**Background**
Offices, hotels and shops vacuum large open floors every night and struggle to staff the work. We are a specialist maker of cleaning machines and sell through dealers. They ask for an autonomous vacuum sweeper for dry carpet and hard floors. A cleaner walks it round a route once; it then repeats the route alone.

**Goals**
- Clean a strip at least 300 mm wide, 450 m² an hour, and reach the wall on at least one side.
- Work three hours on a charge, drawing 190 W on average.
- Hold 1 kg of dust, and return air filtered to HEPA grade.
- Emptying, changing the battery and removing the main brush need no tools.
- Stay below 70 dB(A) at 1 m, as people may be present.

**Constraints**
- 4,000 a year; factory cost aim €2,500.
- At most 520 mm wide over everything; turns on the spot in a 700 mm aisle.
- Stores under a 750 mm shelf. In use, the grip is 800 to 1,000 mm high and takes a 200 N push.
- At most 35 kg with battery; two people lift it into a van.
- Climbs ramps of 1 in 20.
- A touch of 25 N anywhere across the front stops it. It must stop before a stair edge from 0.5 m/s. A stop button to IEC 60947-5-1, for a 22 mm hole, is in easy reach.
- Uses the battery pack that dealers stock: 25.2 V, 24 Ah, body 160 × 116 × 165 mm, 4.5 kg, with a blind-mate connector.
- Indoors, dry, with grit and carpet fibre.
- Our works does machining, sheet metal, welding, painting and assembly. Regular suppliers cover castings, plastics, rubber, extrusions, springs, electronics, wiring and standard drives.

**Design reasoning**

**What a night's round demands**

1. **Loads.** With 1 kg of dust the machine weighs 31 kg, or 304 N. I allow 24 N for rolling on carpet (8 %), 15 N for the ramp and 11 N for brush drag: 50 N in all.
2. **Pace.** A 332 mm roller at 0.5 m/s covers 0.332 × 0.5 × 3,600 = 598 m²/h. The 450 asked leaves a quarter for overlap and turns.

**Turning between desks**

3. **Drive wheels amidships, a castor at each end.** With the handle down, the furthest points, on the front corners' contact pads, lie 291 mm from the middle of the axle, so it turns in a 582 mm circle. With the axle at the back, 180 mm behind the body's middle, the front corners would swing at 439 mm: an 877 mm circle, too wide for the aisle.
4. **Wheels on sprung arms.** Two rigid castors would lift rigid wheels off a dip. Each spring gives 9.8 N/mm × 15 mm = 147 N, 47 mm behind the pivot; the axle is 79 mm behind it, so the tyre gets 87 N. The drive's own weight adds about 15 N. At the full 11 mm drop, 65 N remains. With friction of 0.5, two tyres hold 102 N at the top and 65 N at the bottom, against 50 N.
5. **Wheel motors.** Each 40 W gearmotor gives 3 N m at 68 rpm. Two give 2 × 3 / 0.07 = 86 N at 0.5 m/s. The wheel runs on two 6002 bearings on a steel spindle, so the gearbox carries torque only. At the 8 N m peak, its 3 mm key bears 1,600 N on 12 mm²: 133 MPa.

**Getting dirt out of carpet on 190 W**

6. **Brush first, suction second.** Suction alone would have to lift grit from the pile, and only 85 W is left for the fan. A roller throws grit over a rubber lip into a hopper; a 32 mm hose draws fine dust on into a bag.
7. **Bag on top, fan below.** Between base plate and upper deck there is 134 mm. A 4 L bag there would cover about 190 × 157 mm, where the muffler stands, and the cleaner would kneel to change it. So the bag stands high and lifts out under a lid. Two torque hinges hold 0.64 N m; even 0.5 kg at 60 mm needs 0.29.
8. **Floating brush deck.** It swings on the arms' shaft and hangs on a locked M6 screw. The roller takes 0.24 N m if all of its 30 W arrives; a 50 W motor with a 3:1 belt is rated at 0.35 N m and 1,200 rpm.
9. **Side brush.** It reaches 10 mm past the right flank. A drag of 1 N at 95 mm needs 0.095 N m, against 0.12 rated.
10. **Quiet, clean exhaust.** The bought 110 W fan stands on rubber mounts in a closed muffler. A HEPA cassette at its outlet presses on foam, squeezed from 4 to 2.9 mm.

**A handle that disappears**

11. **Telescopic tubes.** A fixed grip at 800 mm would not go under the shelf. Ours slides 335 mm and brings the grip to 907 mm. Sprung pins lock it raised; catches hold it down.
12. **Strength at 200 N, raised.** Each 20 × 1.5 aluminium tube sees 99 N × 380 mm at its bush: 100 MPa. If the pin hole just below took the full moment, it would see 143 MPa; 6061-T6 yields near 240. The 28 × 1.5 steel guide tube sees 100 N × 627 mm where it leaves its post: 80 MPa.

**A stiff middle at 4,000 a year**

13. **Folded steel frame.** The base is 2.5 mm and the upper frame 2 mm S235, screwed into clinch nuts. A die-cast base would need a large die. Sheet needs none, which serves the cost aim.
14. **Moulded covers.** Thermoformed skins would be cheaper to tool, but have no bosses, ribs or switch flags. Injection moulding forms them with the skin; walls are mostly 2.5 to 3 mm.

**Power, stopping and wiring**

15. **Battery.** It slides in from the front, behind a magnetic round cover. Its bay overhangs the bulkhead: 4.5 kg × 97 mm gives 4.3 N m, which folded lips carry to the posts.
16. **Three identical driver boards** run the wheels and roller. One stop contact opens the motor relay; the other clears a latch that makes the drivers short the windings.
17. **Touch and stairs.** The bumper runs on two ball bushes and trips photo switches. It ends 32 mm short of each flank, so a contact pad covers each fixed corner and stops the machine by the same lead. The pad trips at 15 N; with friction of 0.5, a 25 N touch from the front presses it with at least 25 / √1.25 = 22 N. Two of the five drop sensors see the floor 74 mm ahead of the front castor's contact.
18. **Bought parts.** Motors, fan, castors, lidar, cameras, computer, contact pads, bearings, hinges, hose, bag and filter come from catalogues.
19. **Cables and hose.** Power and control boards stand on opposite sides. Looms pass through grommets, with slack at arms, deck and lid. The wire-reinforced hose flexes with the deck.

**Making**

- Frame, arms, deck plates: laser-cut steel, folded where needed, powder-coated or zinc-plated.
- Covers, hopper, boxes: moulded ABS, PC-ABS or polypropylene, with draft and rounded inside corners.
- Wheel hubs, grab handles, roller caps: moulded glass-filled nylon; bearing seats in hub, holder and door are milled.
- Hub caps: sintered steel, with the keyway broached.
- Shafts and spindles: turned.
- Roller hood: aluminium extrusion with its screw ports in the section.
- Gaskets, felts and lip: die-cut sheet.

**Assembly and service**

1. Build wheel drives, deck, posts and top as groups.
2. Thread arms and deck on their shaft in the open tray; snap on the spacers; stand the springs on the arms.
3. Hang the bumper on the base plate, then bolt on the tray, which loads the springs. Set the deck's height.
4. Add rear castor, posts, lidar, muffler, upper deck, battery bay, boards and bag box.
5. Stick the contact pads on the side panels. Close the back, fit the top, then shell, side panels and crossbar with its warning.
6. Fit brushes, hopper and battery last. In service the hopper and, after one thumb screw, the roller slide out to the right.

**Check against the brief**

- Strip: met, 332 mm. Area rate: to be tested.
- Wall: met on the right only. On the left the roller stops 61 mm inside the flank.
- Three hours at 190 W: 605 / 190 = 3.2 h with a new pack; draw to be tested. An aged pack will fall short, once it holds less than 3 × 190 = 570 Wh. Question to the buyer: may the cleaner then change packs during the round?
- Dust: the 4 L bag, drawn with 3.5 L inside, takes 1 kg if the dust packs to 0.29 kg/L; to be tested. HEPA: cassette fitted; leakage to be tested. Noise: to be tested.
- No tools: met; two thumb screws and a magnetic cover.
- Battery: the bay fits the stocked pack's body. The ear for the thumb screw and the connector's place are assumed, and must be checked on a pack.
- Width: met, 466 mm with the side brush. Aisle: met, 582 mm, or about 620 mm with the handle raised.
- Shelf: met, 654 mm, once the clip-on sign is taken off. Grip height: met, 907 mm.
- 200 N push: missed. The tubes hold a single push; fatigue at their pin holes and welds is to be worked out. Post feet, bushes and plugs are to be tested. But a blocked machine tips over near 50 N at the raised grip (304 N × 151 mm / 907 mm, with its centre of mass over the axle), and its rear castor can lift earlier, as the wheels are sprung. The operator must steer round obstacles. Moving the front castor cannot cure that: even at 35 kg and with an 800 mm grip it would have to stand 200 N × 800 mm / 343 N = 466 mm ahead of the axle, and the aisle leaves 350 mm. So the crossbar carries a warning never to push on when it is stuck. That doesn't cure the tipping, which stays open: the buyer has yet to say whether the aisle may grow past 932 mm for such a castor. Walking the machine up a carpeted ramp is missed too, as that alone takes 50 N. Before release the wheel motors must pull while a cleaner walks it: how they feel the push, how hard they pull and how they stop when the grip is let go has to be worked out and tried. The model doesn't have this pull.
- Mass: about 30 kg estimated; to be weighed. Two grab handles bolted to the posts serve the lift; their strength is to be tested.
- Ramp: to be tested; the margin is thin with the wheels fully dropped. If they slip, the arm springs must be stiffer.
- 25 N touch: springs need 11 to 19 N, and the contact pads trip at 15 N; touches far off centre and on the pads' rims are to be tested. The bumper alone would miss the outer 32 mm on each side, which is fixed panel, and the lidar covers it only for things taller than about 250 mm. At 8 mm thick, the pads leave the side brush its reach to the wall and fit the width and the aisle. The fixed shell above the bumper feels nothing, so an overhanging edge can press it unnoticed: missed there. It needs contact strips too.
- Stair edge: stopping in 74 mm takes 1.7 m/s² before any reaction time; to be tested.
- Stop button: reach and hole met, on top in a 22.3 mm hole. The bought switch names no standard; its maker must confirm IEC 60947-5-1.
- Grit and fibre: the wheel bearings are sealed and felts guard the roller's; wear and wound-up fibre are to be tested.
- Cost: not costed; to be priced at 4,000 a year. Folded frame, identical drivers and catalogue drives serve it.

design.py (build123d, millimetres) builds the pieces and their assembly, and ends with product, the parts list, where each made piece names the folder of its shop programs. Its other words: bodies: what moves as one, the first standing still; joins: how the copies of a body hold; joints: a tree, each at 0 in the pose drawn; after: joints that move first; holds_by: the pair that keeps a setting, or hand, or load; loose: taken away before the rest moves; stops: copies that meet at the end of a range; couples: gears, screws, belts and cables; rolls: how it runs on the floor; springs: their two ends; cables: drawn only; order: each copy with the way it comes from, and how far; show: about six seconds of the product at work; comes_out: pulls right out; along: threaded on before the wire is fixed; slings: cloth or cord fast to two bodies; limbs: a latch, tab or flap that bends as part of its piece; carries: the load of its use; yearly: how many are made in a year; spec: the ratings, loads, sizes and flows of such a product; drives: what moves each axis; tools: tool points with their payload. Part 1 of 5:

FILE: design.py
"""X runs across it (+x is its left), its front faces -y, z is up."""
from functools import cache
from math import asin, atan, atan2, cos, degrees, hypot, radians, sin, tan

from build123d import *


UP, DOWN, LEFT, RIGHT, FRONT, BACK = (0, 0, 1), (0, 0, -1), (1, 0, 0), (-1, 0, 0), (0, -1, 0), (0, 1, 0)
SIDES = (1, -1)
WALL, THIN, RIB = 3, 2.5, 1.8  # covers, small mouldings, ribs
DRAFT, SEAM, SHUT_OFF = 1, 0.5, 4  # SHUT_OFF: the lean of an edge beside which a mould's halves shut on each other
CORNER_R, ROOT_R = 1.5, 0.5  # inside corners of mouldings: between walls, and at the roots of ribs and bosses
PLATE, SHEET = 2.5, 2  # steel of the base and of the upper frame
CLEAR = {3: 3.4, 4: 4.5, 5: 5.5, 6: 6.6, 2.9: 3.3, 3.5: 4, 4.2: 4.6}
CLINCH_HOLE = {4: 5.4, 5: 6.4, 6: 8.7}  # self-clinching nuts
PILOT = {2.9: 2.3, 3.5: 2.8, 4.2: 3.4}

# Base. Curves in plan: angle of the bow, corner radius, angle where the corner ends, flank radius, splay of the sides.
BASE_FRONT, BASE_HALF, BASE_CURVES = -221, 227.5, (11, 76, 80, 520, 0)
TURN_IN_Z, TURN_IN = 36, 5  # the lower edge turns in toward the floor
BASE_ROWS = [(15, BASE_FRONT + TURN_IN, BASE_HALF - TURN_IN, BASE_HALF - TURN_IN, 186), (TURN_IN_Z, BASE_FRONT, BASE_HALF, BASE_HALF, 186), (198, -217, 223.5, 224, 186),
             (252, -216, 216, 223, 186), (292, -215, 208.5, 209.5, 179)]  # z, front, half width at waist and tube pocket, back
WAIST_END, POCKET_START, POCKET_R = 85, 128, 26
BUMPER_FOOT, PANEL_FOOT, PANEL_HEEL, PANEL_TOP = 24, 29, 80, 284
BEVEL_TOP, BEVEL_IN, BEVEL_ANGLE, LEDGE_IN = 215, 20, 35, 22
BUMPER_SEAM, REAR_SEAM, SLOT_END, ARCH_R = 196, 166, -7, 77
SKIRT_BACK, SKIRT_FOOT, SKIRT_SHOULDER = 208, 100, 256
SLOT_FLOOR, NECK_FRONT, NECK_HALF = 213, -92, 50
LIDAR_Y, LIDAR_FOOT, LIDAR_D, COLLAR_D, COLLAR_TOP = -138, 182, 60, 102, 226

# White shell and round cover
SHELL_FOOT, SHELL_TOP, SHELL_CURVES = 285, 508, (14.5, 72, 80, 500, 0.8)
SHELL_FRONT, SHELL_HALF, SHELL_BACK, SHELL_CROWN = (-213, -123), (210, 202), (131, 156), 13  # at its foot and top
DISC_Z, DISC_D, DISC_PROUD, DISC_RIM, RECESS_DEPTH = 409.5, 232, 1.2, 3, 20
DISH_Z, DISH_R, KNOB_R, DISH_DEPTH = 440, 45, 20, 13
REAR_BULGE = (179, 164)  # back of the rear cover at its foot and top
TONGUE_ROWS, TONGUE = (310, 397, 484), (1.5, 20)  # tongues on the shell's rear edges, in slots of the rear cover

# Top
RIM_TOP, TOP_Z, TOP_BACK, RIM_BEVEL = 526, 532, 164, 7
BAND_TOP, BAND_START, BAND_END, BAND_FLANGE, TOP_SEAM = 514.5, 87, 97, 7, 108
HUMP_HALF, HUMP_FRONT, HUMP_TOP, HUMP_SLOPE = 149, 27, 606, 24.5
HATCH_HALF, HATCH_FRONT, HATCH_BACK = 111, 54, 156
TURRET_TOP, TURRET_FRONT, TURRET_HALF, TURRET_CURVES = 645, (-91, -107), (98, 79), (5, 18, 72, 300, 8)
CAP_TOP, WINDOW_Z, WINDOW_W, WINDOW_H = TURRET_TOP + WALL, 598, 25, 85
BLEND_WIDE, BLEND_HIGH, FOOT_CHAMFER = 6, 3, 0.8  # round the turret's foot
TURRET_GATE = (0, TURRET_FRONT[0] + (WALL + FOOT_CHAMFER) / 2, TOP_Z)
CAMERA_BACK, WINDOW_GATE = -70, (5, 1)  # the window's gate: over its middle, and the depth it keeps within
STOP_Y, STOP_FLOOR, STOP_WELL_D, STOP_TRAVEL = -16, 628, 88, 4
HINGE_Y, HINGE_Z, HINGE_R, KNUCKLE = 50, CAP_TOP - 5, 5, (51.5, 79.5)
HINGE_SHAFT, HINGE_BARREL, HINGE_GRIP, HINGE_HALF = 3, 5, 10, 88  # friction inserts, knurled at both ends
LID_FRONT, LID_FOOT, LID_TOP, LID_KNEE, LID_SLOPE, LID_OPEN = 55.6, 565, 647, 62, 33, 130
LINER_UNDER, BOX_RIM, GASKET_T = 22.2, 25, 4  # the liner's face and the bag box's rim lie so far under the lid's slope
GRAB_Y, GRAB_WIDE, GRAB_THICK, GRAB_FOOT_X, GRAB_LEAN, GRAB_R = -16, 34, 23, 181.5, 8, 56
GRAB_END_X, GRAB_UNDER = 66, TURRET_TOP - 23.5

# Push handle, in its own frame: z up the tubes from the middle of the crossbar
BAR_Y, BAR_Z, HANDLE_LEAN, HANDLE_TRAVEL = 192, 575, 7, 335
BAR_HALF, BAR_R, GRIP_R, TUBE_X = 205, 19.5, 17.5, 188
INNER_D, OUTER_D, TUBE_WALL = 20, 28, 1.5
SLEEVE_TOP, SLEEVE_FOOT, SLEEVE_D, GUIDE_TOP, GUIDE_LONG = -30, -146, 34.5, -45, 24
OUTER_FOOT, CATCH_ROOT, CATCH_PEG, COLLAR_SCREW = -444, -62, -88, -38
INNER_TOP, INNER_FOOT = 12, GUIDE_TOP - GUIDE_LONG - HANDLE_TRAVEL
PLUG_PIN, BUSH_SCREW, PEG_D, PEG_HOLE = 12, -6, 7, 8.5
GATE_ROOM = 0.7  # beside a gate's vestige
INNER_HOLES = ((0, 4.5), (COLLAR_SCREW, 4), (INNER_FOOT + PLUG_PIN, 4))

# Frame
BASE_Z, BASE_PLATE_FRONT, BASE_PLATE_BACK, BASE_FLANGE_X = 150, -172.5, 200, 205
BASE_TOP = BASE_Z + PLATE
TRAY_Z, TRAY_HALF = 63, 165.3
PANEL_PEG, PANEL_BOSS = 8.3, 11
TRAY_TOP = TRAY_Z + PLATE
POST_X, POST_TOP, POST_TABS = TUBE_X - OUTER_D / 2, 520, ((128, 318), (146, 472))
UPPER_Z, BULKHEAD_Y, BULKHEAD_LIP, GAITER_Z = 286, 52, 14, 281
UPPER_TOP = UPPER_Z + SHEET

# Wheel drives; sizes along the axle count from the arm's outer cheek
AXLE_Y, WHEEL_R, TYRE = 17, 70, (26, 62)
PIVOT_Y, PIVOT_Z, PIVOT_D, BUSH_D, BUSH_FLANGE, BUSH_LONG = -62, 95, 10, 14, 2, 16
PIVOT_HOLES = (PIVOT_D + 0.1, 9)  # in the tray's left and right wall
ARM_OUT, ARM_IN, ARM_TOP, ARM_DROP = 163, 97, 115, 8
WHEEL_BEARINGS, HUB_FACE, CAP_PCD, MOTOR_PCD = (23, 37), 49, 44, 35
SPRING_X, SPRING_Y, BUFFER_X, BUFFER_Y = 130, -15, 142, 28
# Each lift switch looks down on a tongue ahead of the arm's pivot: a bump opens the gap, and 9 of the wheel's 11 mm of drop trip it
LIFT_X, LIFT_Y, LIFT_FACE, LIFT_LONG = 112, -100, 121.6, 50
DRIVE_SHAFT_D, KEY, KEY_PROUD = 10, (3, 10), 1.2  # DIN 6885 key, 3 x 3 x 10
CASTORS, CASTOR_R, CASTOR_TRAIL, CASTOR_HOLES = (-150, 224), 20, 16, 17
TAIL_HALF, TAIL_BACK = 72, CASTORS[1] + 23

# Brush deck
ROLLER_Y, ROLLER_R, CORE_D, CORE_HALF, BRUSH_HALF, CHEVRON_TWIST = 110, 30.5, 32, 171, 166, 60
STRIP_FOOT = (12, 1.4)  # bonded to the core, and under the caps' rims at both ends
ROLLER_Z = ROLLER_R  # the bristles are 1.5 longer and bend on the floor; they are drawn to it
RAMP_FOOT, RAMP_SLOPE, RAMP_WIDE, RAMP_TAB, LIP, LIP_T = (134, 8), 58, 13, (2.5, 7), (-9.2, 17.5), 1.5  # tab and lip: from and to, up the slope
HOLDER_EARS, BELT_TAKE_UP, DOOR_EAR, DECK_FOOT = ((-6, 23.5), (6, 23.5)), 1, 42.5, 6
HEIGHT_Y = 48  # the deck hangs here on a locked screw: one turn sets the roller by 1.6
DECK_HALF, DECK_LIFT, ROOF_Z, LINK_HALF, LINK_ROWS, ROOF_RIB = 179, 5, 68.5, 38, (100, 126), 6
HOOD_PORTS = ((72, 24), (86, 63), (137, 62.5))
MOTOR_Y, MOTOR_Z, GUARD_R, BELT_X = 114, 91.5, 20.5, 187
PULLEY_TEETH, BELT_PITCH = (16, 48), 2  # GT2
HOPPER_FRONT, HOPPER_BACK, HOPPER_FOOT, HOPPER_SILL, HOPPER_TOP, HOPPER_HALF = 143, 179, 12, 24, 57.6, 181.8
HOSE_X, PORT_Y, HOSE_BORE, HOSE_D = 62, 163, 32, 38
SWEEPER_X, SWEEPER_Y, SWEEPER_R, SWEEPER_Z = -143, -108, 95, 26  # it sweeps 10 past the right flank
SWEEPER_BUNDLES = (135, 315)  # at rest they lie under the body

# Drop sensors: place and heading. Their whole field passes under the covers' foot, to 74 ahead of the front castor and onto both tyres' tracks
DROP_SPOTS, DROP_TILT, DROP_NOSE = ((95, -181, -90), (-95, -181, -90), (186, -160, 0), (-186, -160, 180), (-50, 229, 90)), 25, 8

# Bumper guides and springs (outside, wire)
ARM_SPRING_D, BUMPER_SPRING_D = (16, 2.2), (14, 1)
GUIDE_X, GUIDE_Z, BUMPER_TRAVEL, FLAG_X, BUTTS_X = 70, 128, 5, 118, (14, 43, 96)
SHOULDER_LONG, SHOULDER_THREAD = 45, 13  # ISO 7379
LINEAR_D, LINEAR_LONG, LINEAR_FLANGE, LINEAR_PCD = 19, 29, 6, 29  # LMH10UU ball bush: it doesn't jam under a hit at a corner
BUMPER_BOSS_Y = BASE_PLATE_FRONT - LINEAR_FLANGE + LINEAR_LONG - SHOULDER_LONG
# Contact pads on the fixed corners beside the bumper: thickness, rear end, foot and top, and where the left one's lead leaves it
PAD_T, PAD_BACK, PAD_ROWS, PAD_LEAD = 8, -140, (40, 190), (209.4, -165, GUIDE_Z)

# Air path and battery
FAN_X, FAN_Y, FAN_FOOT, FAN_TOP, MUFFLER_FOOT, MUFFLER_SIZE = -48, 111, 175.5, 284, 158, (128, 110)
FILTER_Z, FILTER_SIZE, FILTER_LONG, FILTER_SEAT, FAN_LEAD_Z = 199, (98, 60), 30, 167, 215
FILTER_GASKET = (4, 2.9)  # foam between the cassette and its seat in the muffler: free, and squeezed by the door
FILTER_Y = (FILTER_SEAT + FILTER_GASKET[1], FILTER_SEAT + FILTER_GASKET[1] + FILTER_LONG)
BOX_HALF, BOX_FRONT, BOX_BACK, BOX_TOP, BOX_R = 95, 59, 150, 620, 8
BOX_Y = (BOX_FRONT + BOX_BACK) / 2
INLET_Y, INLET_Z, RISER_X, RISER_BEND, ELBOW_R = 100, 543, 124, (130, 280), 20  # the hose rises beside the box and fills the bag from the top
COLLAR_SIZE, COLLAR_SEAT, COLLAR_NECK = (52, 56), (1.3, 3.3), 40  # the bag's collar: its card, the card's faces from the wall, its neck
BATTERY_SIZE, BATTERY_Z, BATTERY_FRONT, BAY_BACK, SOCKET_Z = (160, 116), 395, -128, 37, 362
BATTERY_LOCK_AT, BATTERY_EAR = (94, -138.5, 409), 12  # a thumb screw through the pack's ear
BAY_MOUTH, BAY_SLANT, BAY_DRAFT, BAY_PLAY, RIB_PLAY = -141, 21, 0.6, 1.2, 0.25

# Boards: sizes, middles, and each socket's place. Four lie behind the shell, the roller's driver behind the rear skirt
STANDOFF, BOARD_T, BOARD_EDGE = 10, 1.6, 4.5
BOARD_Z = UPPER_Z + STANDOFF
POWER_SIZE, CONTROL_SIZE, DRIVER_SIZE = (110, 90), (110, 90), (64, 58)
POWER_AT, CONTROL_AT = (-142, -62, BOARD_Z), (142, -62, BOARD_Z)
DRIVERS_AT = ((139, -139, BOARD_Z), (-139, -139, BOARD_Z), (134, 147, BASE_Z + STANDOFF))
POWER_SOCKETS = {"battery": (36, 36), "switch": (14, 36), "left": (-6, 36), "right": (-22, 36), "roller": (-38, 36),
                 "fan": (-46, 14), "stop": (-46, -22), "computer": (46, -8), "control": (46, -26), "safety": (32, -39)}
CONTROL_SOCKETS = {"power": (-47, -26), "computer": (-47, -8), "sweeper": (-47, 10), "battery": (-47, 25), "safety": (-33, -5),
                   "left": (-36, 37), "right": (-18, 37), "roller": (0, 37), "left lift": (17, 37), "right lift": (33, 37),
                   "left light": (47, 22), "right light": (47, 8), "rear drop": (47, -8), "left edge": (47, -24), "right edge": (-36, -37),
                   "left drop": (30, -37), "left bumper": (12, -37), "right bumper": (-6, -37), "right drop": (-22, -37)}
DRIVER_SOCKETS = {"supply": (-24, 7), "motor": (0, 20), "signal": (3, -24)}
COMPUTER_Y, COMPUTER_SIZE, SPEAKER_AT = -62, (140, 100, 36), (0, -148)
GROMMET_D, LID_LEAD_Z, SENSOR_LEAD_Z = 24, 633, 94

SIGN_SIZE, SIGN_FOOT, SIGN_ROLL, CLIP_X = (286, 204), (45, 808), 6, 116


def at(point, way=UP):
    """A place whose z points along way."""
    return Location(Plane(point, x_dir=(0, way[0], 0) if way[0] else (1, 0, 0), z_dir=way))


def corners(x, y, half_x, half_y):
    return [(x + i * half_x, y + k * half_y) for i in SIDES for k in SIDES]


def circle(d, count, start=0):
    return [(d / 2 * cos(radians(start + 360 * k / count)), d / 2 * sin(radians(start + 360 * k / count))) for k in range(count)]


def slope(degree):
    return tan(radians(degree))


def between(ends, z, foot=SHELL_FOOT, top=SHELL_TOP):
    return ends[0] + (ends[1] - ends[0]) * (z - foot) / (top - foot)


def shell_front(z):
    t = between((0, 1), z)
    return between(SHELL_FRONT, z) - 4 * SHELL_CROWN * t * (1 - t)


def box_lean(z):
    return (BOX_TOP - z) * slope(BAY_DRAFT)


def behind(screws, stack):
    """Where the nuts of these screws sit, on the far side of what they clamp."""
    return [place * Pos(0, 0, -stack) * Rot(180, 0, 0) for place in screws]


def board_holes(size):
    return corners(0, 0, size[0] / 2 - BOARD_EDGE, size[1] / 2 - BOARD_EDGE)


HANDLE = Pos(0, BAR_Y, BAR_Z) * Rot(-HANDLE_LEAN, 0, 0)
TUBES = [HANDLE * Pos(s * TUBE_X, 0, 0) * Rot(0, 0, 90 - 90 * s) for s in SIDES]
AXLES = [at((s * ARM_OUT, AXLE_Y, WHEEL_R), (s, 0, 0)) for s in SIDES]
DROPPED_AXLE = Pos(0, PIVOT_Y, PIVOT_Z) * Rot(-ARM_DROP, 0, 0) * Pos(0, -PIVOT_Y, -PIVOT_Z) * AXLES[0]
ROLLER_ENDS = [at((s * DECK_HALF, ROLLER_Y, ROLLER_Z), (s, 0, 0)) for s in SIDES]
ROLLER = at((0, ROLLER_Y, ROLLER_Z), LEFT)
ROLLER_MOTOR = at((DECK_HALF, MOTOR_Y, MOTOR_Z), LEFT)
RAMP = Pos(0, *RAMP_FOOT) * Rot(RAMP_SLOPE, 0, 0)
SWEEPER = Pos(SWEEPER_X, SWEEPER_Y, 0)
FAN = Pos(FAN_X, FAN_Y, FAN_FOOT)
GRABS = [Pos(0, GRAB_Y, 0) * Rot(0, 0, turn) for turn in (0, 180)]
DISH = Pos(0, shell_front(DISH_Z) - DISC_PROUD, DISH_Z) * Rot(90 - degrees(atan(shell_front(DISH_Z + 0.5) - shell_front(DISH_Z - 0.5))), 0, 0)
WINDOW = Pos(0, between(TURRET_FRONT, WINDOW_Z, TOP_Z, TURRET_TOP), WINDOW_Z) * Rot(90 + degrees(atan2(TURRET_FRONT[0] - TURRET_FRONT[1], TURRET_TOP - TOP_Z)), 0, 0)
PANEL = Pos(0, LID_KNEE, LID_TOP) * Rot(-LID_SLOPE, 0, 0)
SCREEN, START_KEY = PANEL * Pos(0, 43, 0), PANEL * Pos(0, 96, 0)
BAY_ROOF = Pos(0, BAY_BACK, BATTERY_Z + BATTERY_SIZE[1] / 2 + 2 * BAY_PLAY) * Rot(-BAY_DRAFT, 0, 0)
BATTERY_LOCK = at(BATTERY_LOCK_AT, FRONT)
ANTENNA = BAY_ROOF * Pos(0, -70, WALL)
SIGN = Pos(SIGN_FOOT[0], GRAB_Y, SIGN_FOOT[1]) * Rot(0, -SIGN_ROLL, 0)
MAIN_SWITCH = at((45, SKIRT_BACK, 215), BACK)
DROP_SENSORS = [Pos(x, y, TRAY_TOP) * Rot(0, 0, heading) for x, y, heading in DROP_SPOTS]
INLET = Pos(BOX_HALF - THIN - box_lean(INLET_Z - THIN), INLET_Y, INLET_Z) * Rot(0, BAY_DRAFT, 0) * at((0, 0, 0), RIGHT)  # on the box's wall, inside
INLET_PORT = at(INLET.position, LEFT)
DOOR_LOCK = ROLLER_ENDS[1] * Pos(0, DOOR_EAR, PLATE + WALL)
PHOTO_SWITCHES = [at((s * FLAG_X, BASE_PLATE_FRONT, GUIDE_Z), FRONT) for s in SIDES]
BOARDS = [(POWER_AT, POWER_SIZE), (CONTROL_AT, CONTROL_SIZE), *[(middle, DRIVER_SIZE) for middle in DRIVERS_AT]]
BOARD_POSTS = [Pos(x + u, y + v, z - STANDOFF) for (x, y, z), size in BOARDS for u, v in board_holes(size)]
UPPER_POSTS, BASE_POSTS = BOARD_POSTS[:-4], BOARD_POSTS[-4:]
BASE_GROMMETS = [Pos(x, y, BASE_TOP) for x, y in ((62, -16), (-62, -16), (132, 92), (95, -145), (-95, -145), (-140, 150))]
UPPER_GROMMETS = [Pos(x, y, UPPER_TOP) for x, y in ((0, 36), (50, 30), (-135, 25), (135, 25))]
TAIL_GROMMET = at((DROP_SENSORS[-1].position.X, BASE_PLATE_BACK - PLATE, SENSOR_LEAD_Z), BACK)
PIVOT_BUSHES = [at((s * x, PIVOT_Y, PIVOT_Z), (s * way, 0, 0)) for x, way in ((ARM_OUT, 1), (ARM_IN, -1), (LINK_HALF, 1)) for s in SIDES]
BUMPER_BUSHES = [at((s * GUIDE_X, BASE_PLATE_FRONT, GUIDE_Z), FRONT) for s in SIDES]
PANEL_PEGS = [at((s * x, y, z), (-s, 0, 0)) for s in SIDES for x, y, z in ((BASE_FLANGE_X, -95, 172), (BASE_FLANGE_X, -15, 172), (POST_X, 100, 262))]

# Where each screw's head bears
TRAY_SCREWS = [at((s * 180, y, BASE_Z - PLATE), DOWN) for s in SIDES for y in (-138, -78)]
LINEAR_SCREWS = [bush * Pos(s * LINEAR_PCD / 2, 0, 1.9) for bush in BUMPER_BUSHES for s in SIDES]
BRACKET_SCREWS = [at((x, BASE_PLATE_BACK, 134), BACK) for x in (-45, 0, 45)]
CASTOR_SCREWS = [at((x, y, TRAY_Z - 2), DOWN) for middle in CASTORS for x, y in corners(0, middle, CASTOR_HOLES, CASTOR_HOLES)]
POST_SCREWS = [at((s * 158, y, BASE_TOP + SHEET)) for s in SIDES for y in (20, 60, 100)]
UPPER_SCREWS = [at((s * POST_X, y, 302), (s, 0, 0)) for s in SIDES for y in (22, 100)]
BULKHEAD_SCREWS = [at((s * POST_X, 38, z), (s, 0, 0)) for s in SIDES for z in (340, 460)]
PANEL_SCREWS = [at((s * x, y, z - THIN), DOWN) for x, y, z in ((180, -108, BASE_Z - PLATE), (192, 170, BASE_Z)) for s in SIDES]
HEIGHT_SCREW = at((0, HEIGHT_Y, ROOF_Z), DOWN)
SPRING_PILOTS = [at((s * SPRING_X, SPRING_Y, z), way) for z, way in ((ARM_TOP, UP), (BASE_Z, DOWN)) for s in SIDES]
SPINDLE_SCREWS = [axle * Pos(u, v, 5) for axle in AXLES for u, v in circle(MOTOR_PCD, 4, 45)]
HUB_SCREWS = [axle * Pos(u, v, HUB_FACE + WALL) for axle in AXLES for u, v in circle(CAP_PCD, 3, 90)]
LINK_SCREWS = [at((x, y, ROOF_Z + PLATE)) for x in (22, -22) for y in LINK_ROWS]
HOOD_SCREWS = [at((s * (DECK_HALF + PLATE), y, z), (s, 0, 0)) for s in SIDES for y, z in HOOD_PORTS]
HOLDER_SCREWS = [ROLLER_ENDS[0] * Pos(u, v, PLATE) for u, v in HOLDER_EARS]
MOTOR_SCREWS = [ROLLER_MOTOR * Pos(u, v, PLATE) for u, v in circle(30, 4, 45)]
GUARD_SCREWS = [at((DECK_HALF + PLATE + THIN, y, z), LEFT) for y, z in ((84.5, 22), (143, 76))]
SWEEPER_SCREWS = [at((SWEEPER_X + u, SWEEPER_Y + v, TRAY_Z), DOWN) for u, v in circle(28, 3)]
SENSOR_SCREWS = [place * Pos(u, 0, 2) for place in DROP_SENSORS for u in (-13, 13)]
SWITCH_SCREWS = [place * Pos(u, 0, 2) for place in PHOTO_SWITCHES for u in (-10.5, 10.5)]
BOARD_SCREWS = [post * Pos(0, 0, STANDOFF + BOARD_T) for post in BOARD_POSTS]
LIDAR_SCREWS = [at((x, y, LIDAR_FOOT - SHEET), DOWN) for x, y in corners(0, LIDAR_Y, 20, 20)]
STAND_SCREWS = [at((s * 43, LIDAR_Y, BASE_TOP + SHEET)) for s in SIDES]
SLOT_SCREWS = [at((s * x, y, BASE_TOP + THIN)) for s in SIDES for x, y in ((150, -140), (182, -52))]
MUFFLER_SCREWS = [at((x, y, BASE_TOP + THIN)) for x, y in corners(FAN_X, FAN_Y, 48, 39)]
FAN_MOUNTS = [FAN * Pos(u, v, 0) for u, v in circle(60, 3, 90)]
MOUNT_SCREWS = [mount * at((0, 0, MUFFLER_FOOT - FAN_FOOT), DOWN) for mount in FAN_MOUNTS]
BOX_SCREWS = [at((x, y, UPPER_TOP + THIN)) for x, y in corners(0, BOX_Y, 78, 30)]
COMPUTER_SCREWS = [at((x, y, UPPER_TOP + 2)) for x, y in corners(0, COMPUTER_Y, 77, 38)]
SPEAKER_SCREWS = [at((SPEAKER_AT[0], SPEAKER_AT[1] + v, UPPER_TOP + 2)) for v in (-26, 26)]
BAY_SCREWS = [at((x, BULKHEAD_Y + SHEET, z), BACK) for x, z in corners(0, BATTERY_Z, 66, 45)]
SOCKET_SCREWS = [at((s * 18, BULKHEAD_Y + SHEET, SOCKET_Z), BACK) for s in SIDES]
SHELL_SCREWS = [at((s * 97, y, z), FRONT) for s in SIDES for y, z in ((-152, 381), (-130.5, 437))]
REAR_SCREWS = [at((s * 128, y + THIN, z), BACK) for s in SIDES for y, z in POST_TABS]
SKIRT_SCREWS = [at((s * 115, BASE_PLATE_BACK + THIN, 134), BACK) for s in SIDES]
DUCT_SCREWS = [at((FAN_X + s * 35, BASE_PLATE_BACK + THIN, 246), BACK) for s in SIDES]
DOOR_SCREWS = [at((FAN_X + s * 62, SKIRT_BACK + THIN, FILTER_Z), BACK) for s in SIDES]
FOOT_BOLTS = [at((s * GRAB_FOOT_X, GRAB_Y, POST_TOP - SHEET), DOWN) for s in SIDES]
END_BOLTS = [at((s * GRAB_END_X, GRAB_Y, GRAB_UNDER - WALL), DOWN) for s in SIDES]
TOP_SCREWS = [at((s * 182.5, 100, POST_TOP - SHEET), DOWN) for s in SIDES]
CAP_SCREWS = [at((s * x, y, GRAB_UNDER - WALL), DOWN) for x, y in ((48, -70), (25, 43)) for s in SIDES]
BAND_SCREWS = [at((s * 124, -76, BAND_TOP + THIN)) for s in SIDES]
CAMERA_SCREWS = [at((0, CAMERA_BACK + SHEET, z), BACK) for z in (562, 572, 602, 616)]
CARRIER_SCREWS = [at((x, CAMERA_BACK + SHEET, z), BACK) for x, z in corners(0, 590, 21, 26)]
LINER_SCREWS = [at((s * 78, y, z), DOWN) for s in SIDES for y, z in ((85, 614), (135, 582))]
TAIL_SCREWS = [at((s * 62, 212, TRAY_Z), DOWN) for s in SIDES]
BAR_SPOTS = [at((x, 15 if abs(x) == TUBE_X else 3, 0), BACK) for x in (TUBE_X, -TUBE_X, 60, -60)]


# Self-clinching nuts by thread: the plate that carries each, and its place
CLINCHED = {d: [(f"{plate}-1", place) for plate, screws, stack in rows for place in behind(screws, stack)] for d, rows in {
    4: (("Base plate", STAND_SCREWS, SHEET + PLATE), ("Base plate", SLOT_SCREWS + MUFFLER_SCREWS + SKIRT_SCREWS, THIN + PLATE),
        ("Nose tray", CASTOR_SCREWS[:4], 2 + PLATE), ("Castor bracket", CASTOR_SCREWS[4:], 2 + PLATE),
        ("Upper deck", BOX_SCREWS, THIN + SHEET), ("Upper deck", COMPUTER_SCREWS + SPEAKER_SCREWS, 2 + SHEET),
        ("Left post", REAR_SCREWS[:2], THIN + SHEET), ("Right post", REAR_SCREWS[2:], THIN + SHEET), ("Plain end plate", [DOOR_LOCK], WALL + PLATE)),
    5: (("Base plate", TRAY_SCREWS, 2 * PLATE), ("Base plate", POST_SCREWS, SHEET + PLATE), ("Castor bracket", BRACKET_SCREWS, 2 * PLATE),
        ("Upper deck", UPPER_SCREWS, 2 * SHEET), ("Bulkhead", BULKHEAD_SCREWS, 2 * SHEET),
        ("Base plate", PANEL_SCREWS[:2], THIN + 2 * PLATE), ("Base plate", PANEL_SCREWS[2:], THIN + PLATE)),
    6: (("Base plate", [HEIGHT_SCREW], BASE_TOP - ROOF_Z),)}.items()}


def figure(*points):
    """A flat face through points (u, v); a third number rounds that corner."""
    spots, rounds = [Vector(*p[:2]) for p in points], []
    for k, (point, here) in enumerate(zip(points, spots)):
        if len(point) == 2 or not point[2]:
            rounds.append([here])
            continue
        back, on = (spots[k - 1] - here).normalized(), (spots[(k + 1) % len(spots)] - here).normalized()
        half, r = radians(back.get_angle(on)) / 2, point[2]
        rounds.append([here + back * (r / tan(half)), here + (back + on).normalized() * (r / sin(half) - r), here + on * (r / tan(half))])
    edges = []
    for this, following in zip(rounds, rounds[1:] + rounds[:1]):
        if len(this) == 3:
            edges.append(Edge.make_three_point_arc(*this))
        if (this[-1] - following[0]).length > 1e-5:
            edges.append(Edge.make_line(this[-1], following[0]))
    return Face(Wire(edges))


def slab(u0, u1, v0, v1, r=0, inset=0):
    u0, u1, v0, v1, r = u0 + inset, u1 - inset, v0 + inset, v1 - inset, max(r - inset, 0.3) if r else 0
    return figure((u0, v0, r), (u1, v0, r), (u1, v1, r), (u0, v1, r))


def pane(u, v, size, r=0, inset=0):
    return slab(u - size[0] / 2, u + size[0] / 2, v - size[1] / 2, v + size[1] / 2, r, inset)


def both(*half):
    """Points of one side and, in turn, their mirror images."""
    return [*half, *[(-p[0], *p[1:]) for p in reversed(half)]]


def plan(front, half, curves, back, inset=0):
    """A cover seen from above: a bow, two corners and two flanks. back is a y, or the points of the left side."""
    bow, corner, turn, flank, splay = curves
    a, b, c = (sin(radians(angle)) for angle in (bow, turn, 90 - splay))
    radii = [r - inset for r in ((half - corner * (b - a) - flank * (c - b)) / a, corner, flank)]
    reach = [r * slope(angle / 2) for r, angle in zip(radii, (2 * bow, turn - bow, 90 - splay - turn))]
    points = [(0, front + inset - radii[0] * (1 / cos(radians(bow)) - 1), radii[0])]
    for k, heading in ((1, bow), (2, turn)):
        step = reach[k - 1] + reach[k]
        points.append((points[-1][0] + step * cos(radians(heading)), points[-1][1] + step * sin(radians(heading)), radii[k]))
    tail = back if isinstance(back, list) else [(points[-1][0] + (back - points[-1][1]) * slope(splay), back)]
    return figure(points[0], *both(*points[1:], *tail))


def lofted(*rows, plane=Plane.XY, ruled=True):
    """A solid through rows (height, face)."""
    return Solid.make_loft([(plane.offset(height) * face).outer_wire() for height, face in rows], ruled)


def along_x(face, x0, x1):
    return Solid.extrude(Plane.YZ.offset(x0) * face, (x1 - x0, 0, 0))


def along_y(face, y0, y1):
    return Solid.extrude(Plane.XZ.offset(-y0) * face, (0, y1 - y0, 0))


def along_z(face, z0, z1):
    return Solid.extrude(Plane.XY.offset(z0) * face, (0, 0, z1 - z0))


def block(x0, x1, y0, y1, z0, z1):
    return Solid.make_box(abs(x1 - x0), abs(y1 - y0), abs(z1 - z0), Plane((min(x0, x1), min(y0, y1), min(z0, z1))))


def rod(d, z0, z1, draft=0):
    """A round bar on the z axis, d across at z0, that widens toward z1 by its draft."""
    plane, high = Plane((0, 0, z0), x_dir=(1, 0, 0), z_dir=(0, 0, z1 - z0)), abs(z1 - z0)
    return Solid.make_cone(d / 2, d / 2 + high * slope(draft), high, plane) if draft else Solid.make_cylinder(d / 2, high, plane)


def turned(*points):
    return Solid.revolve(Plane.XZ * figure(*points), 360, Axis.Z)


def ring(bore, d, z0, z1):
    return turned((bore / 2, z0), (d / 2, z0), (d / 2, z1), (bore / 2, z1))


def folded(thick, *middle):
    """The section of a sheet whose middle follows these points, with right-angled bends of one thickness inside."""
    spots, one, other = [Vector(*p) for p in middle], [], []
    ways = [(b - a).normalized() for a, b in zip(spots, spots[1:])]
    for k, spot in enumerate(spots):
        near = ways[max(k - 1, 0):k + 1]
        aside = sum((Vector(-w.Y, w.X) for w in near), Vector()) * (thick / 2)
        turn = near[0].cross(near[-1]).Z
        one.append((*tuple(spot + aside)[:2], thick * (1.5 * abs(turn) - turn / 2)))
        other.append((*tuple(spot - aside)[:2], thick * (1.5 * abs(turn) + turn / 2)))
    return figure(*one, *reversed(other))


def cut(*solids):
    add(list(solids), mode=Mode.SUBTRACT)


def trim(solid):
    add(solid, mode=Mode.INTERSECT)


def repeat(places, solid, mode=Mode.ADD):
    with Locations(*places):
        add(solid, mode=mode)


def holes(places, d, depth=7):
    with Locations(*places):
        Hole(d / 2, depth)


def clinch_holes(plate):
    for d, nuts in CLINCHED.items():
        for place in [place for carrier, place in nuts if carrier == f"{plate}-1"]:
            holes([place], CLINCH_HOLE[d], 3)


def round_corners(builder, radius, where=lambda spot: True):
    """Rounds the sharp inside corners of a moulding whose middles lie where this says."""
    sides = {}
    for face in builder.faces():
        for edge in [edge for edge in face.edges() if where(edge.center())]:
            sides.setdefault(edge, []).append((face.normal_at(edge.center()), edge.tangent_at(0.5)))
    hollow = lambda one, other: one[0].cross(other[0]).dot(one[1]) < -sin(radians(20))
    fillet([edge for edge, faces in sides.items() if len(faces) == 2 and hollow(*faces)], radius)


def level(*heights):
    return lambda spot: any(abs(spot.Z - z) < 0.01 for z in heights)


def round_end(solid, way, radius):
    """A body with the edges of its last face along way rounded."""
    return solid.fillet(radius, solid.faces().sort_by(Axis((0, 0, 0), way))[-1].edges())


def pin(d, mouth, end):
    """A cored hole down from mouth, drafted, and d across 3 mm down."""
    return rod(d + 8 * slope(0.55), mouth + 1, end, -0.55)


def d_hole(d, flat, floor, mouth):
    """The room for a shaft with a flat, drafted toward the mouth that the shaft enters."""
    keep = lambda z: slab(-d, flat + abs(z - floor) * slope(0.6), -d, d)
    return rod(d, floor, mouth, 0.6) & lofted((floor, keep(floor)), (mouth, keep(mouth)))


def bosses(places, screw, start, end, floor=1):
    """Bosses for thread-forming screws, from start to end under their heads, cored down to the wall."""
    repeat(places, rod(round(2 * screw), -start, -end, DRAFT / 2))
    repeat(places, pin(PILOT[screw], -start, floor - end), Mode.SUBTRACT)


def well(high, inset=0, bore=11):
    """The outside of a sunk screw seat; with an inset of THIN, its inside."""
    return rod(bore + 2 * (THIN - inset), inset - THIN, high, DRAFT)


def wells(places, high, screw, bore=11, within=None):
    """Sunk screw seats, high deep, or up to the face of the solid within."""
    if within:
        add([(place * well(high, 0, bore)) & within for place in places])
    else:
        repeat(places, well(high, 0, bore))
    repeat(places, well(high + 4, THIN, bore), Mode.SUBTRACT)
    holes(places, CLEAR[screw], THIN + 0.5)


def rib(wide, long, z0, z1):
    """A rib on the z axis, wide along x at its tip z0, drafted toward its root z1."""
    return lofted((z0, pane(0, 0, (wide, long))), (z1, pane(0, 0, (wide, long), 0, -abs(z1 - z0) * slope(0.55))))


# ---- Outer bodies; with an inset, the room inside them

@cache
def base_body(inset=0):
    sink = inset / cos(radians(BEVEL_ANGLE))
    rows = [(z, plan(front, waist, BASE_CURVES, [(waist - inset, WAIST_END), (pocket - inset, POCKET_START),
                                                 (pocket - inset, back - inset, POCKET_R - inset), (150, back + 3 - inset)], inset))
            for z, front, waist, pocket, back in BASE_ROWS]
    bevel = lofted(*[(BEVEL_TOP - drop - sink, plan(BASE_FRONT, BASE_HALF, BASE_CURVES, 20, BEVEL_IN - drop / slope(BEVEL_ANGLE))) for drop in (29, 0)])
    slot = along_z(figure(*both((260, -260), (260, SLOT_END + inset + 1.5), (150, SLOT_END + inset - 2.5))), BEVEL_TOP - 25 - sink, 300)
    return lofted(*rows) - (slot - bevel)


@cache
def base_skin():
    return base_body() - base_body(WALL) - along_z(plan(BASE_FRONT, BASE_HALF, BASE_CURVES, SLOT_END + 10, LEDGE_IN), 200, 300)


def shell_plan(z, inset=0, back=190):
    return plan(shell_front(z), between(SHELL_HALF, z), SHELL_CURVES, back, inset)


@cache
def shell_body(inset=0):
    return lofted(*[(z, shell_plan(z, inset, 190 + inset)) for z in range(270, 547, 69)], ruled=False)


def disc_cone(grow=0):
    return at((0, -160, DISC_Z), FRONT) * rod(DISC_D - 1.5 + 2 * grow, -70, 70, BAY_DRAFT)


def dish(inset=0):
    lean = 5 * slope(30)
    return DISH * turned((KNOB_R - lean - 1.15 * inset, 5), (KNOB_R + DISH_DEPTH * slope(30) - 0.58 * inset, -DISH_DEPTH - inset, 2 + inset),
                         (DISH_R - DISH_DEPTH + 2 + 0.4 * inset, -DISH_DEPTH - inset, 4 + inset), (DISH_R + 7 + 1.4 * inset, 5))


def neck_body(inset=0):
    return lofted(*[(z, figure(*both((NECK_HALF, NECK_FRONT + lean + inset, 30), (230, 8 + lean + 1.15 * inset), (230, 60))))
                    for z, lean in ((SLOT_FLOOR - 8, 0), (UPPER_Z + 9, 4))])


def collar_body(inset=0):
    return Pos(0, LIDAR_Y, 0) * turned((0, SLOT_FLOOR - 1 - 2 * inset), (COLLAR_D / 2 + 1, SLOT_FLOOR - 1 - 2 * inset),
                                       (LIDAR_D / 2 + 8 - inset / 4, COLLAR_TOP - inset), (0, COLLAR_TOP - inset))


def hump_body(inset=0):
    rows = [(BAND_TOP - 2 * inset, slab(-HUMP_HALF, HUMP_HALF, HUMP_FRONT, TOP_BACK - 2.5, 18, inset)),
            (HUMP_TOP - 12 - inset / 3, slab(3 - HUMP_HALF, HUMP_HALF - 3, HUMP_FRONT + 3, TOP_BACK - 4, 16, inset)),
            (HUMP_TOP - inset, slab(14 - HUMP_HALF, HUMP_HALF - 14, HUMP_FRONT + 7, TOP_BACK - 5, 12, inset * 0.8))]
    return lofted(*rows) - Pos(0, HATCH_FRONT + 2, HUMP_TOP) * Rot(-HUMP_SLOPE, 0, 0) * block(-200, 200, -20, 200, -inset, 90)


@cache
def top_body(inset=0):
    foot = SHELL_TOP + SEAM - inset
    rim = lofted((foot, shell_plan(foot, 1.1 * inset, TOP_BACK - inset)), (RIM_TOP - inset / 2, shell_plan(RIM_TOP - inset / 2, 1.1 * inset, TOP_BACK - 1 - inset)),
                 (TOP_Z - inset, shell_plan(RIM_TOP, RIM_BEVEL + inset / 2, TOP_BACK - RIM_BEVEL - inset / 2)))
    swells = [lofted((TOP_Z - 1 - inset, slab(*sorted((s * (TOP_SEAM + 2), s * 168)), -66, 70, 10, inset)),
                     (TOP_Z + 6 - inset, slab(*sorted((s * (TOP_SEAM + 6), s * 158)), -22, 66, 8, inset))) for s in SIDES]
    return rim + hump_body(inset) + swells


TOWERS = ((END_BOLTS, 6, 13, TOP_Z), (CAP_SCREWS[:2], 4.2, 10, TOP_Z), (CAP_SCREWS[2:], 4.2, 9, HUMP_TOP))  # screws, their size, bore, foot


def tower(bore, foot, inset=0):
    """A hollow tower of the top cover, under a screw whose head bears at the origin."""
    return rod(bore + 2 * (WALL - inset), inset - WALL, GRAB_UNDER - foot - 1 + 2 * inset, 2)


def turret_plan(z, inset=0, back=HATCH_FRONT):
    return plan(between(TURRET_FRONT, z, TOP_Z, TURRET_TOP), between(TURRET_HALF, z, TOP_Z, TURRET_TOP), TURRET_CURVES, back, inset)


def turret_body(inset=0, past=0):
    return lofted(*[(z, turret_plan(z, inset, HATCH_FRONT + past)) for z in (TOP_Z - past, TURRET_TOP + past)])


def stop_well(inset=0):
    return Pos(0, STOP_Y, 0) * rod(STOP_WELL_D - 3 + 2 * inset, STOP_FLOOR - inset, CAP_TOP + 2 - 1.2 * inset, 4)


def lid_body(inset=0, front=None):
    """front: where its front lies, if not at the front wall."""
    foot, half, back = LID_FOOT - 2 * inset, HATCH_HALF - 1.5 - inset, HATCH_BACK - 1 - inset
    knee = LID_KNEE - inset * slope(LID_SLOPE / 2)
    fronts = (front, front) if front is not None else (LID_FRONT + 2.6, LID_FRONT + 3.4) if inset else (LID_FRONT + 0.8, LID_FRONT)
    side = figure((fronts[0], foot), (back, foot), (back - 0.6, LID_TOP - inset - (back - 0.6 - knee) * slope(LID_SLOPE), 5 - inset),
                  (max(knee, fronts[1] + 1), LID_TOP - inset), (fronts[1], LID_TOP - inset))
    across = figure(*both((half, foot - 1), (half - 2.2, HUMP_TOP - inset / 4, 20), (half - 19, LID_TOP + 1 - inset / 4)))
    return along_x(side, -120, 120) & along_y(across, -60, 200)


def lid_stop(inset=0):
    """Where the turret's cap lies when the lid is wide open."""
    return Pos(0, HINGE_Y, HINGE_Z) * Rot(-LID_OPEN, 0, 0) * block(-130, 130, -30, 0, -10, HINGE_R + inset)


def over_slope(depth):
    """All that lies over a plane so far under the lid's slope."""
    return PANEL * block(-300, 300, -300, 300, -depth, 300)


def rear_body(inset=0):
    rows = []
    for z in (SHELL_FOOT - 5, SHELL_TOP + 5):
        edge, bulge = between(SHELL_BACK, z) + SEAM + WALL - inset, between(REAR_BULGE, z) - inset
        rows.append((z, figure(*both((220, 100 - inset), (220, edge), (170 - inset / 2, edge, 3 + inset), (141 - inset / 2, bulge, 10 - inset)))))
    return lofted(*rows)


def skirt_body(inset=0):
    return lofted(*[(z, figure(*both((180, 150 - inset), (180, edge - 1.2 * inset), (138, back - sink * inset, 25))))
                    for z, edge, back, sink in ((SKIRT_FOOT - 10, 179, SKIRT_BACK, 1), (SKIRT_SHOULDER - inset / 2, 179, SKIRT_BACK, 1), (PANEL_TOP + 6, 174, 177, 1.35))])


def grab_body(inset=0):
    """The rear half of the left grab handle, run on past its ends."""
    outer, inner, top = GRAB_FOOT_X + GRAB_THICK / 2 - inset, GRAB_FOOT_X - GRAB_THICK / 2 + inset, GRAB_UNDER + GRAB_THICK - inset
    lean = lambda z: (z - TOP_Z) * slope(GRAB_LEAN)
    under, low = GRAB_UNDER + inset, TOP_Z - 20
    arch = figure((30, under), (inner - lean(under), under, GRAB_R - GRAB_THICK + inset), (inner - lean(low), low),
                  (outer - lean(low), low), (outer - lean(top), top, GRAB_R - inset), (30, top))
    with BuildPart() as half:
        extrude(Plane.XZ * arch, GRAB_WIDE / 2 - inset, dir=BACK, taper=DRAFT)
        crest = half.faces().sort_by(Axis.Y)[-1].edges()
        fillet([e for e in crest if e.center().X > 40 and e.center().Z > low + 5], 7 - inset)
    return half.part


def grab_reach(inset=0):
    return lofted(*[(-y, slab(GRAB_END_X - 12 + lean, 220, TOP_Z + lean, 700)) for y in (-30, 30) for lean in (0.98 * inset + y * slope(0.55),)], plane=Plane.XZ)


def bar_body(inset=0):
    """The crossbar's barrel: grips between a thicker middle and two heads."""
    profile = both((BAR_HALF + 0.7 - inset, 0), (BAR_HALF - 0.5 - inset, BAR_R + 1 - inset, 3.5 - inset), (174 + inset / 2, BAR_R + 1 - inset), (168 + inset / 2, GRIP_R - inset),
                   (122 - inset / 4, GRIP_R - inset), (104 - inset / 4, BAR_R - inset))
    return Solid.revolve(Plane.XZ * figure(*profile), 360, Axis.X)


# ---- Covers

def make_bumper():
    guides = [at((s * GUIDE_X, BUMPER_BOSS_Y, GUIDE_Z), BACK) for s in SIDES]
    with BuildPart() as bumper:
        add(base_skin())
        trim(block(SEAM - BUMPER_SEAM, BUMPER_SEAM - SEAM, -240, -100, BUMPER_FOOT, 230))
        round_corners(bumper, CORNER_R)
        # Guide bosses, stop ribs, switch flags and stiffening ribs
        inside = [guide * rod(15, 0, -30, DRAFT) for guide in guides]
        for s in SIDES:
            inside += [at((s * x, BASE_PLATE_FRONT - BUMPER_TRAVEL, GUIDE_Z), BACK) * rib(RIB, 32, 0, -45) for x in BUTTS_X]
            inside.append(at((s * FLAG_X, BASE_PLATE_FRONT - BUMPER_TRAVEL - 5, GUIDE_Z), BACK) * rib(RIB, 14, 0, -45))
            inside += [at((s * x, y, 112), BACK) * rib(RIB, 150, 0, -16) for x, y in ((35, -208), (145, -197))]
        add([feature & base_body(WALL / 2) for feature in inside])
        round_corners(bumper, ROOT_R)
        repeat(guides, rod(9, 1, -12.5) + rod(8.6, 0, -SHOULDER_THREAD - 5, -DRAFT), Mode.SUBTRACT)
    return bumper.part


def panel_lug():
    """A shelf with two gussets that runs along x from a screw's seat to the panel."""
    shelf = lofted(*[(x, slab(-half, half, -grow, THIN + grow)) for x, half, grow in ((-8, 8.5, 0), (10, 8.7, 0), (50, 9.1, 0.4))], plane=Plane.YZ)
    gussets = [lofted(*[(x, slab(y - half, y + half, -deep, 1)) for x, half, deep in ((4, 0.7, 0.5), (50, 1.15, 16))], plane=Plane.YZ) for y in (-7, 7)]
    return shelf + gussets


def make_left_panel():
    with BuildPart() as panel:
        add(base_skin())
        trim(along_x(figure((-230, PANEL_FOOT), (AXLE_Y, PANEL_FOOT), (AXLE_Y, PANEL_HEEL), (130, PANEL_HEEL, 60), (195, SKIRT_FOOT + 2),
                            (195, PANEL_TOP), (-230, PANEL_TOP)), REAR_SEAM + SEAM, 240))
        cut(block(0, BUMPER_SEAM + SEAM, -240, 100, 0, 300), AXLES[0] * rod(2 * ARCH_R, 30, 80), DROPPED_AXLE * rod(2 * WHEEL_R + 3, 30, 80))
        round_corners(panel, CORNER_R, lambda spot: spot.Y < SLOT_END - 1 or abs(spot.Z - BEVEL_TOP) > 10)
        # Three pegs locate it in the frame, and two screws from below hold its lugs
        for place, reach in zip(PANEL_PEGS, (16.3, 17.5, 40.8)):
            add([place * rod(PANEL_BOSS, 0, -reach, DRAFT / 2), place * rod(PANEL_PEG, 0, 5, -2 * DRAFT)])
            cut(place * pin(PANEL_PEG - 2.8, 5, 1.8 - reach))
        round_corners(panel, ROOT_R, lambda spot: spot.X > BASE_FLANGE_X + 1 and min(abs(spot.Z - peg.position.Z) for peg in PANEL_PEGS) < 1)
        add([(Pos(place.position) * panel_lug()) & base_body(WALL / 2) for place in PANEL_SCREWS[::2]])
        holes(PANEL_SCREWS[::2], CLEAR[5], THIN + 0.5)
        cut(at(PAD_LEAD, LEFT) * rod(4, -12, 4))  # the contact pad's lead passes here
    return panel.part


def make_right_panel():
    with BuildPart() as panel:
        add(mirror(make_left_panel(), Plane.YZ, mode=Mode.PRIVATE))
    return panel.part


def slot_plan(inset=0):
    return plan(BASE_FRONT + BUMPER_TRAVEL - SEAM, BASE_HALF, BASE_CURVES, -1 - inset, LEDGE_IN + 1.5 + inset)


def make_lidar_deck():
    with BuildPart() as deck:
        add(lofted((SLOT_FLOOR - WALL, slot_plan()), (SLOT_FLOOR + WALL, slot_plan(0.1))))
        cut(lofted((SLOT_FLOOR, slot_plan(WALL)), (SLOT_FLOOR + WALL + 1, slot_plan(WALL - 0.4))))
        add(neck_body() & lofted((SLOT_FLOOR - 1, slot_plan(0.4)), (UPPER_Z - SEAM, slot_plan(1.2))))
        round_corners(deck, WALL / 5, level(SLOT_FLOOR))
        add(collar_body())
        cut(neck_body(WALL), collar_body(THIN), Pos(0, LIDAR_Y, 0) * rod(LIDAR_D + 2, SLOT_FLOOR, COLLAR_TOP + 1))
        wells(SLOT_SCREWS, SLOT_FLOOR - BASE_TOP - THIN, 4)
        round_corners(deck, CORNER_R, level(SLOT_FLOOR - WALL, COLLAR_TOP - THIN))
        round_corners(deck, ROOT_R, lambda spot: abs(spot.X) < BUMPER_SEAM)
        repeat(SLOT_SCREWS, rod(14, SLOT_FLOOR - BASE_TOP - THIN - 3, 70), Mode.SUBTRACT)
    return deck.part


def make_screw_plug():
    with BuildPart() as plug:
        add(turned((0, 0), (7.15, 0, 0.4), (7.15, -2.6), (6.7, -3), (5.5, -3), (5.4, -1.5), (0, -1.5)))
    return plug.part


def shell_side(z):
    return shell_plan(z, 0, between(SHELL_BACK, z)).bounding_box().max.X


SHELL_LEAN = degrees(atan2(SHELL_HALF[0] - SHELL_HALF[1], SHELL_TOP - SHELL_FOOT))
TONGUES = [Pos(s * (shell_side(z) - 2.1), between(SHELL_BACK, z), z) * Rot(0, -s * SHELL_LEAN, 0) * at((0, 0, 0), BACK) for s in SIDES for z in TONGUE_ROWS]

def make_shell():
    floor = lambda depth: Pos(0, depth, 0) * shell_body()
    with BuildPart() as shell:
        add(shell_body() - shell_body(WALL))
        # The recess behind the round cover, with the battery's mouth and the shell's four screws
        add((disc_cone(WALL + SEAM) & shell_body(WALL / 2)) - floor(RECESS_DEPTH + WALL))
        add([(place * well(20)) & floor(RECESS_DEPTH + 1) for place in [p * Pos(0, 0, THIN - WALL) for p in SHELL_SCREWS]])
        cut(disc_cone(SEAM) - floor(RECESS_DEPTH))
        repeat(SHELL_SCREWS, well(20, THIN), Mode.SUBTRACT)
        holes(SHELL_SCREWS, CLEAR[4.2])
        cut(along_y(pane(0, BATTERY_Z, BATTERY_SIZE, 9, -4), -200, -100), BATTERY_LOCK * along_z(slab(-20, 13, -12, 12, 4), -20, 30))
        trim(along_x(figure((-230, SHELL_FOOT), (SHELL_BACK[0], SHELL_FOOT), (SHELL_BACK[1], SHELL_TOP), (-230, SHELL_TOP)), -230, 230))
        round_corners(shell, CORNER_R, lambda spot: hypot(spot.X, spot.Z - DISC_Z) > DISC_D / 2 - WALL)
        round_corners(shell, ROOT_R)
        repeat(TONGUES, lofted(*[(z, pane(0, 0, TONGUE, 0, inset)) for z, inset in ((-2, -0.06), (4, 0), (5.5, 0.25))]))
    return shell.part


MAGNET_SEATS = [place * Pos(0, 0, 3.5) for place in SHELL_SCREWS]


def make_round_cover():
    with BuildPart() as cover:
        add(shell_body(0.05) & disc_cone(-SEAM))
        add(shell_body(-DISC_PROUD) & (at((0, -160, DISC_Z), FRONT) * rod(DISC_D - 2 * (SEAM + DISC_RIM), -70, 70)))  # its face stands proud of a narrow rim
        cut(dish())
        cut(shell_body(WALL - DISC_PROUD) - dish(THIN))
        round_corners(cover, CORNER_R, lambda spot: hypot(spot.X, spot.Z - DISH_Z) < 2 * DISH_R)
        # Four pegs enter the shell's screw seats, and their magnets hold on the screws' heads
        add([(seat * rod(10, 0.2, 40, DRAFT / 2)) & shell_body(0.3) for seat in MAGNET_SEATS])
        round_corners(cover, ROOT_R, lambda spot: min((spot - seat.position).length for seat in MAGNET_SEATS) < 30 and abs(spot.X) < DISC_D / 2 - 10)
        cut(*[(seat * rod(5, 0, 40, -0.6)) & shell_body(WALL - DISC_PROUD + 0.5) for seat in MAGNET_SEATS])
        repeat(MAGNET_SEATS, rod(6.05, 0, 3), Mode.SUBTRACT)
    return cover.part


def band_room(grow=0):
    return block(BAND_START - grow, 230, -140, BAND_END + grow, SHELL_TOP - 10, BAND_TOP)


def band_notches():
    """The light bands' notches in the top cover's rim; their ends lean."""
    notch = lofted(*[(BAND_TOP - deep, slab(BAND_START, 230, -140, BAND_END, 0, -deep * slope(SHUT_OFF))) for deep in (16, 0)])
    return [notch, notch.mirror(Plane.YZ)]


def make_top_cover():
    under_swell = lambda spot: level(TOP_Z + 6 - WALL)(spot) and abs(spot.X) > TOP_SEAM + 7 and spot.Y < 66
    with BuildPart() as cover:
        add(top_body() - top_body(WALL))
        cut(along_z(slab(-HATCH_HALF, HATCH_HALF, HATCH_FRONT, HATCH_BACK, 2), TOP_Z + 10, HUMP_TOP + 5))
        foot = lambda grow: turret_plan(TOP_Z, -grow, HUMP_FRONT + 2)
        add(lofted((TOP_Z - 1, foot(BLEND_WIDE + 2)), (TOP_Z + BLEND_HIGH, foot(1.6))) - along_z(turret_plan(TOP_Z, -0.6), TOP_Z - 2, TOP_Z + BLEND_HIGH + 1))
        round_corners(cover, CORNER_R, lambda spot: not under_swell(spot))
        cut(disc_cone(SEAM) & block(-80, 80, -150, -100, 490, 540), *band_notches())
        for s in SIDES:  # seams beside the turret
            cut(block(s * TOP_SEAM - SEAM, s * TOP_SEAM + SEAM, -130, -25, BAND_TOP - 1, TOP_Z + 1) - top_body(0.6))
        # A rib that locates the turret, towers for its cap and the grab handles, and the cable way
        add(lofted((TOP_Z - 1, turret_plan(TOP_Z, 3.7, 22)), (TOP_Z + 3, turret_plan(TOP_Z, 3.9, 21.8))) - along_z(turret_plan(TOP_Z, 5.7, 23), TOP_Z - 2, TOP_Z + 4))
        for places, screw, bore, foot in TOWERS:
            repeat(places, tower(bore, foot))
            repeat(places, tower(bore, foot, WALL), Mode.SUBTRACT)
            holes(places, CLEAR[screw], WALL + 1)
        cut(along_z(slab(-28, 28, -52, 12, 10), TOP_Z - 5, TOP_Z + 5))
        repeat(FOOT_BOLTS, rod(12.5, -SHEET, POST_TOP - SHEET - TOP_Z + 1, DRAFT))
        holes(FOOT_BOLTS, CLEAR[6], 20)
        bosses(TOP_SCREWS, 2.9, SHEET, TOP_Z - POST_TOP + SHEET - 1, 0.8)
        wells(BAND_SCREWS, TOP_Z - BAND_TOP - THIN - 1, 3.5, 12)
        round_corners(cover, ROOT_R, level(TOP_Z - WALL, TOP_Z, HUMP_TOP))
        cut(Pos(TURRET_GATE) * rib(12, RIB, -GATE_ROOM, 2))  # a pocket under the turret's gate
        repeat(BAND_SCREWS, rod(14, TOP_Z - BAND_TOP - THIN - 3, 20), Mode.SUBTRACT)
    return cover.part


def band_body(inset=0, top=BAND_TOP):
    return lofted(*[(z, shell_plan(z, inset)) for z in (SHELL_TOP + 0.3 - (inset > 0), top)])
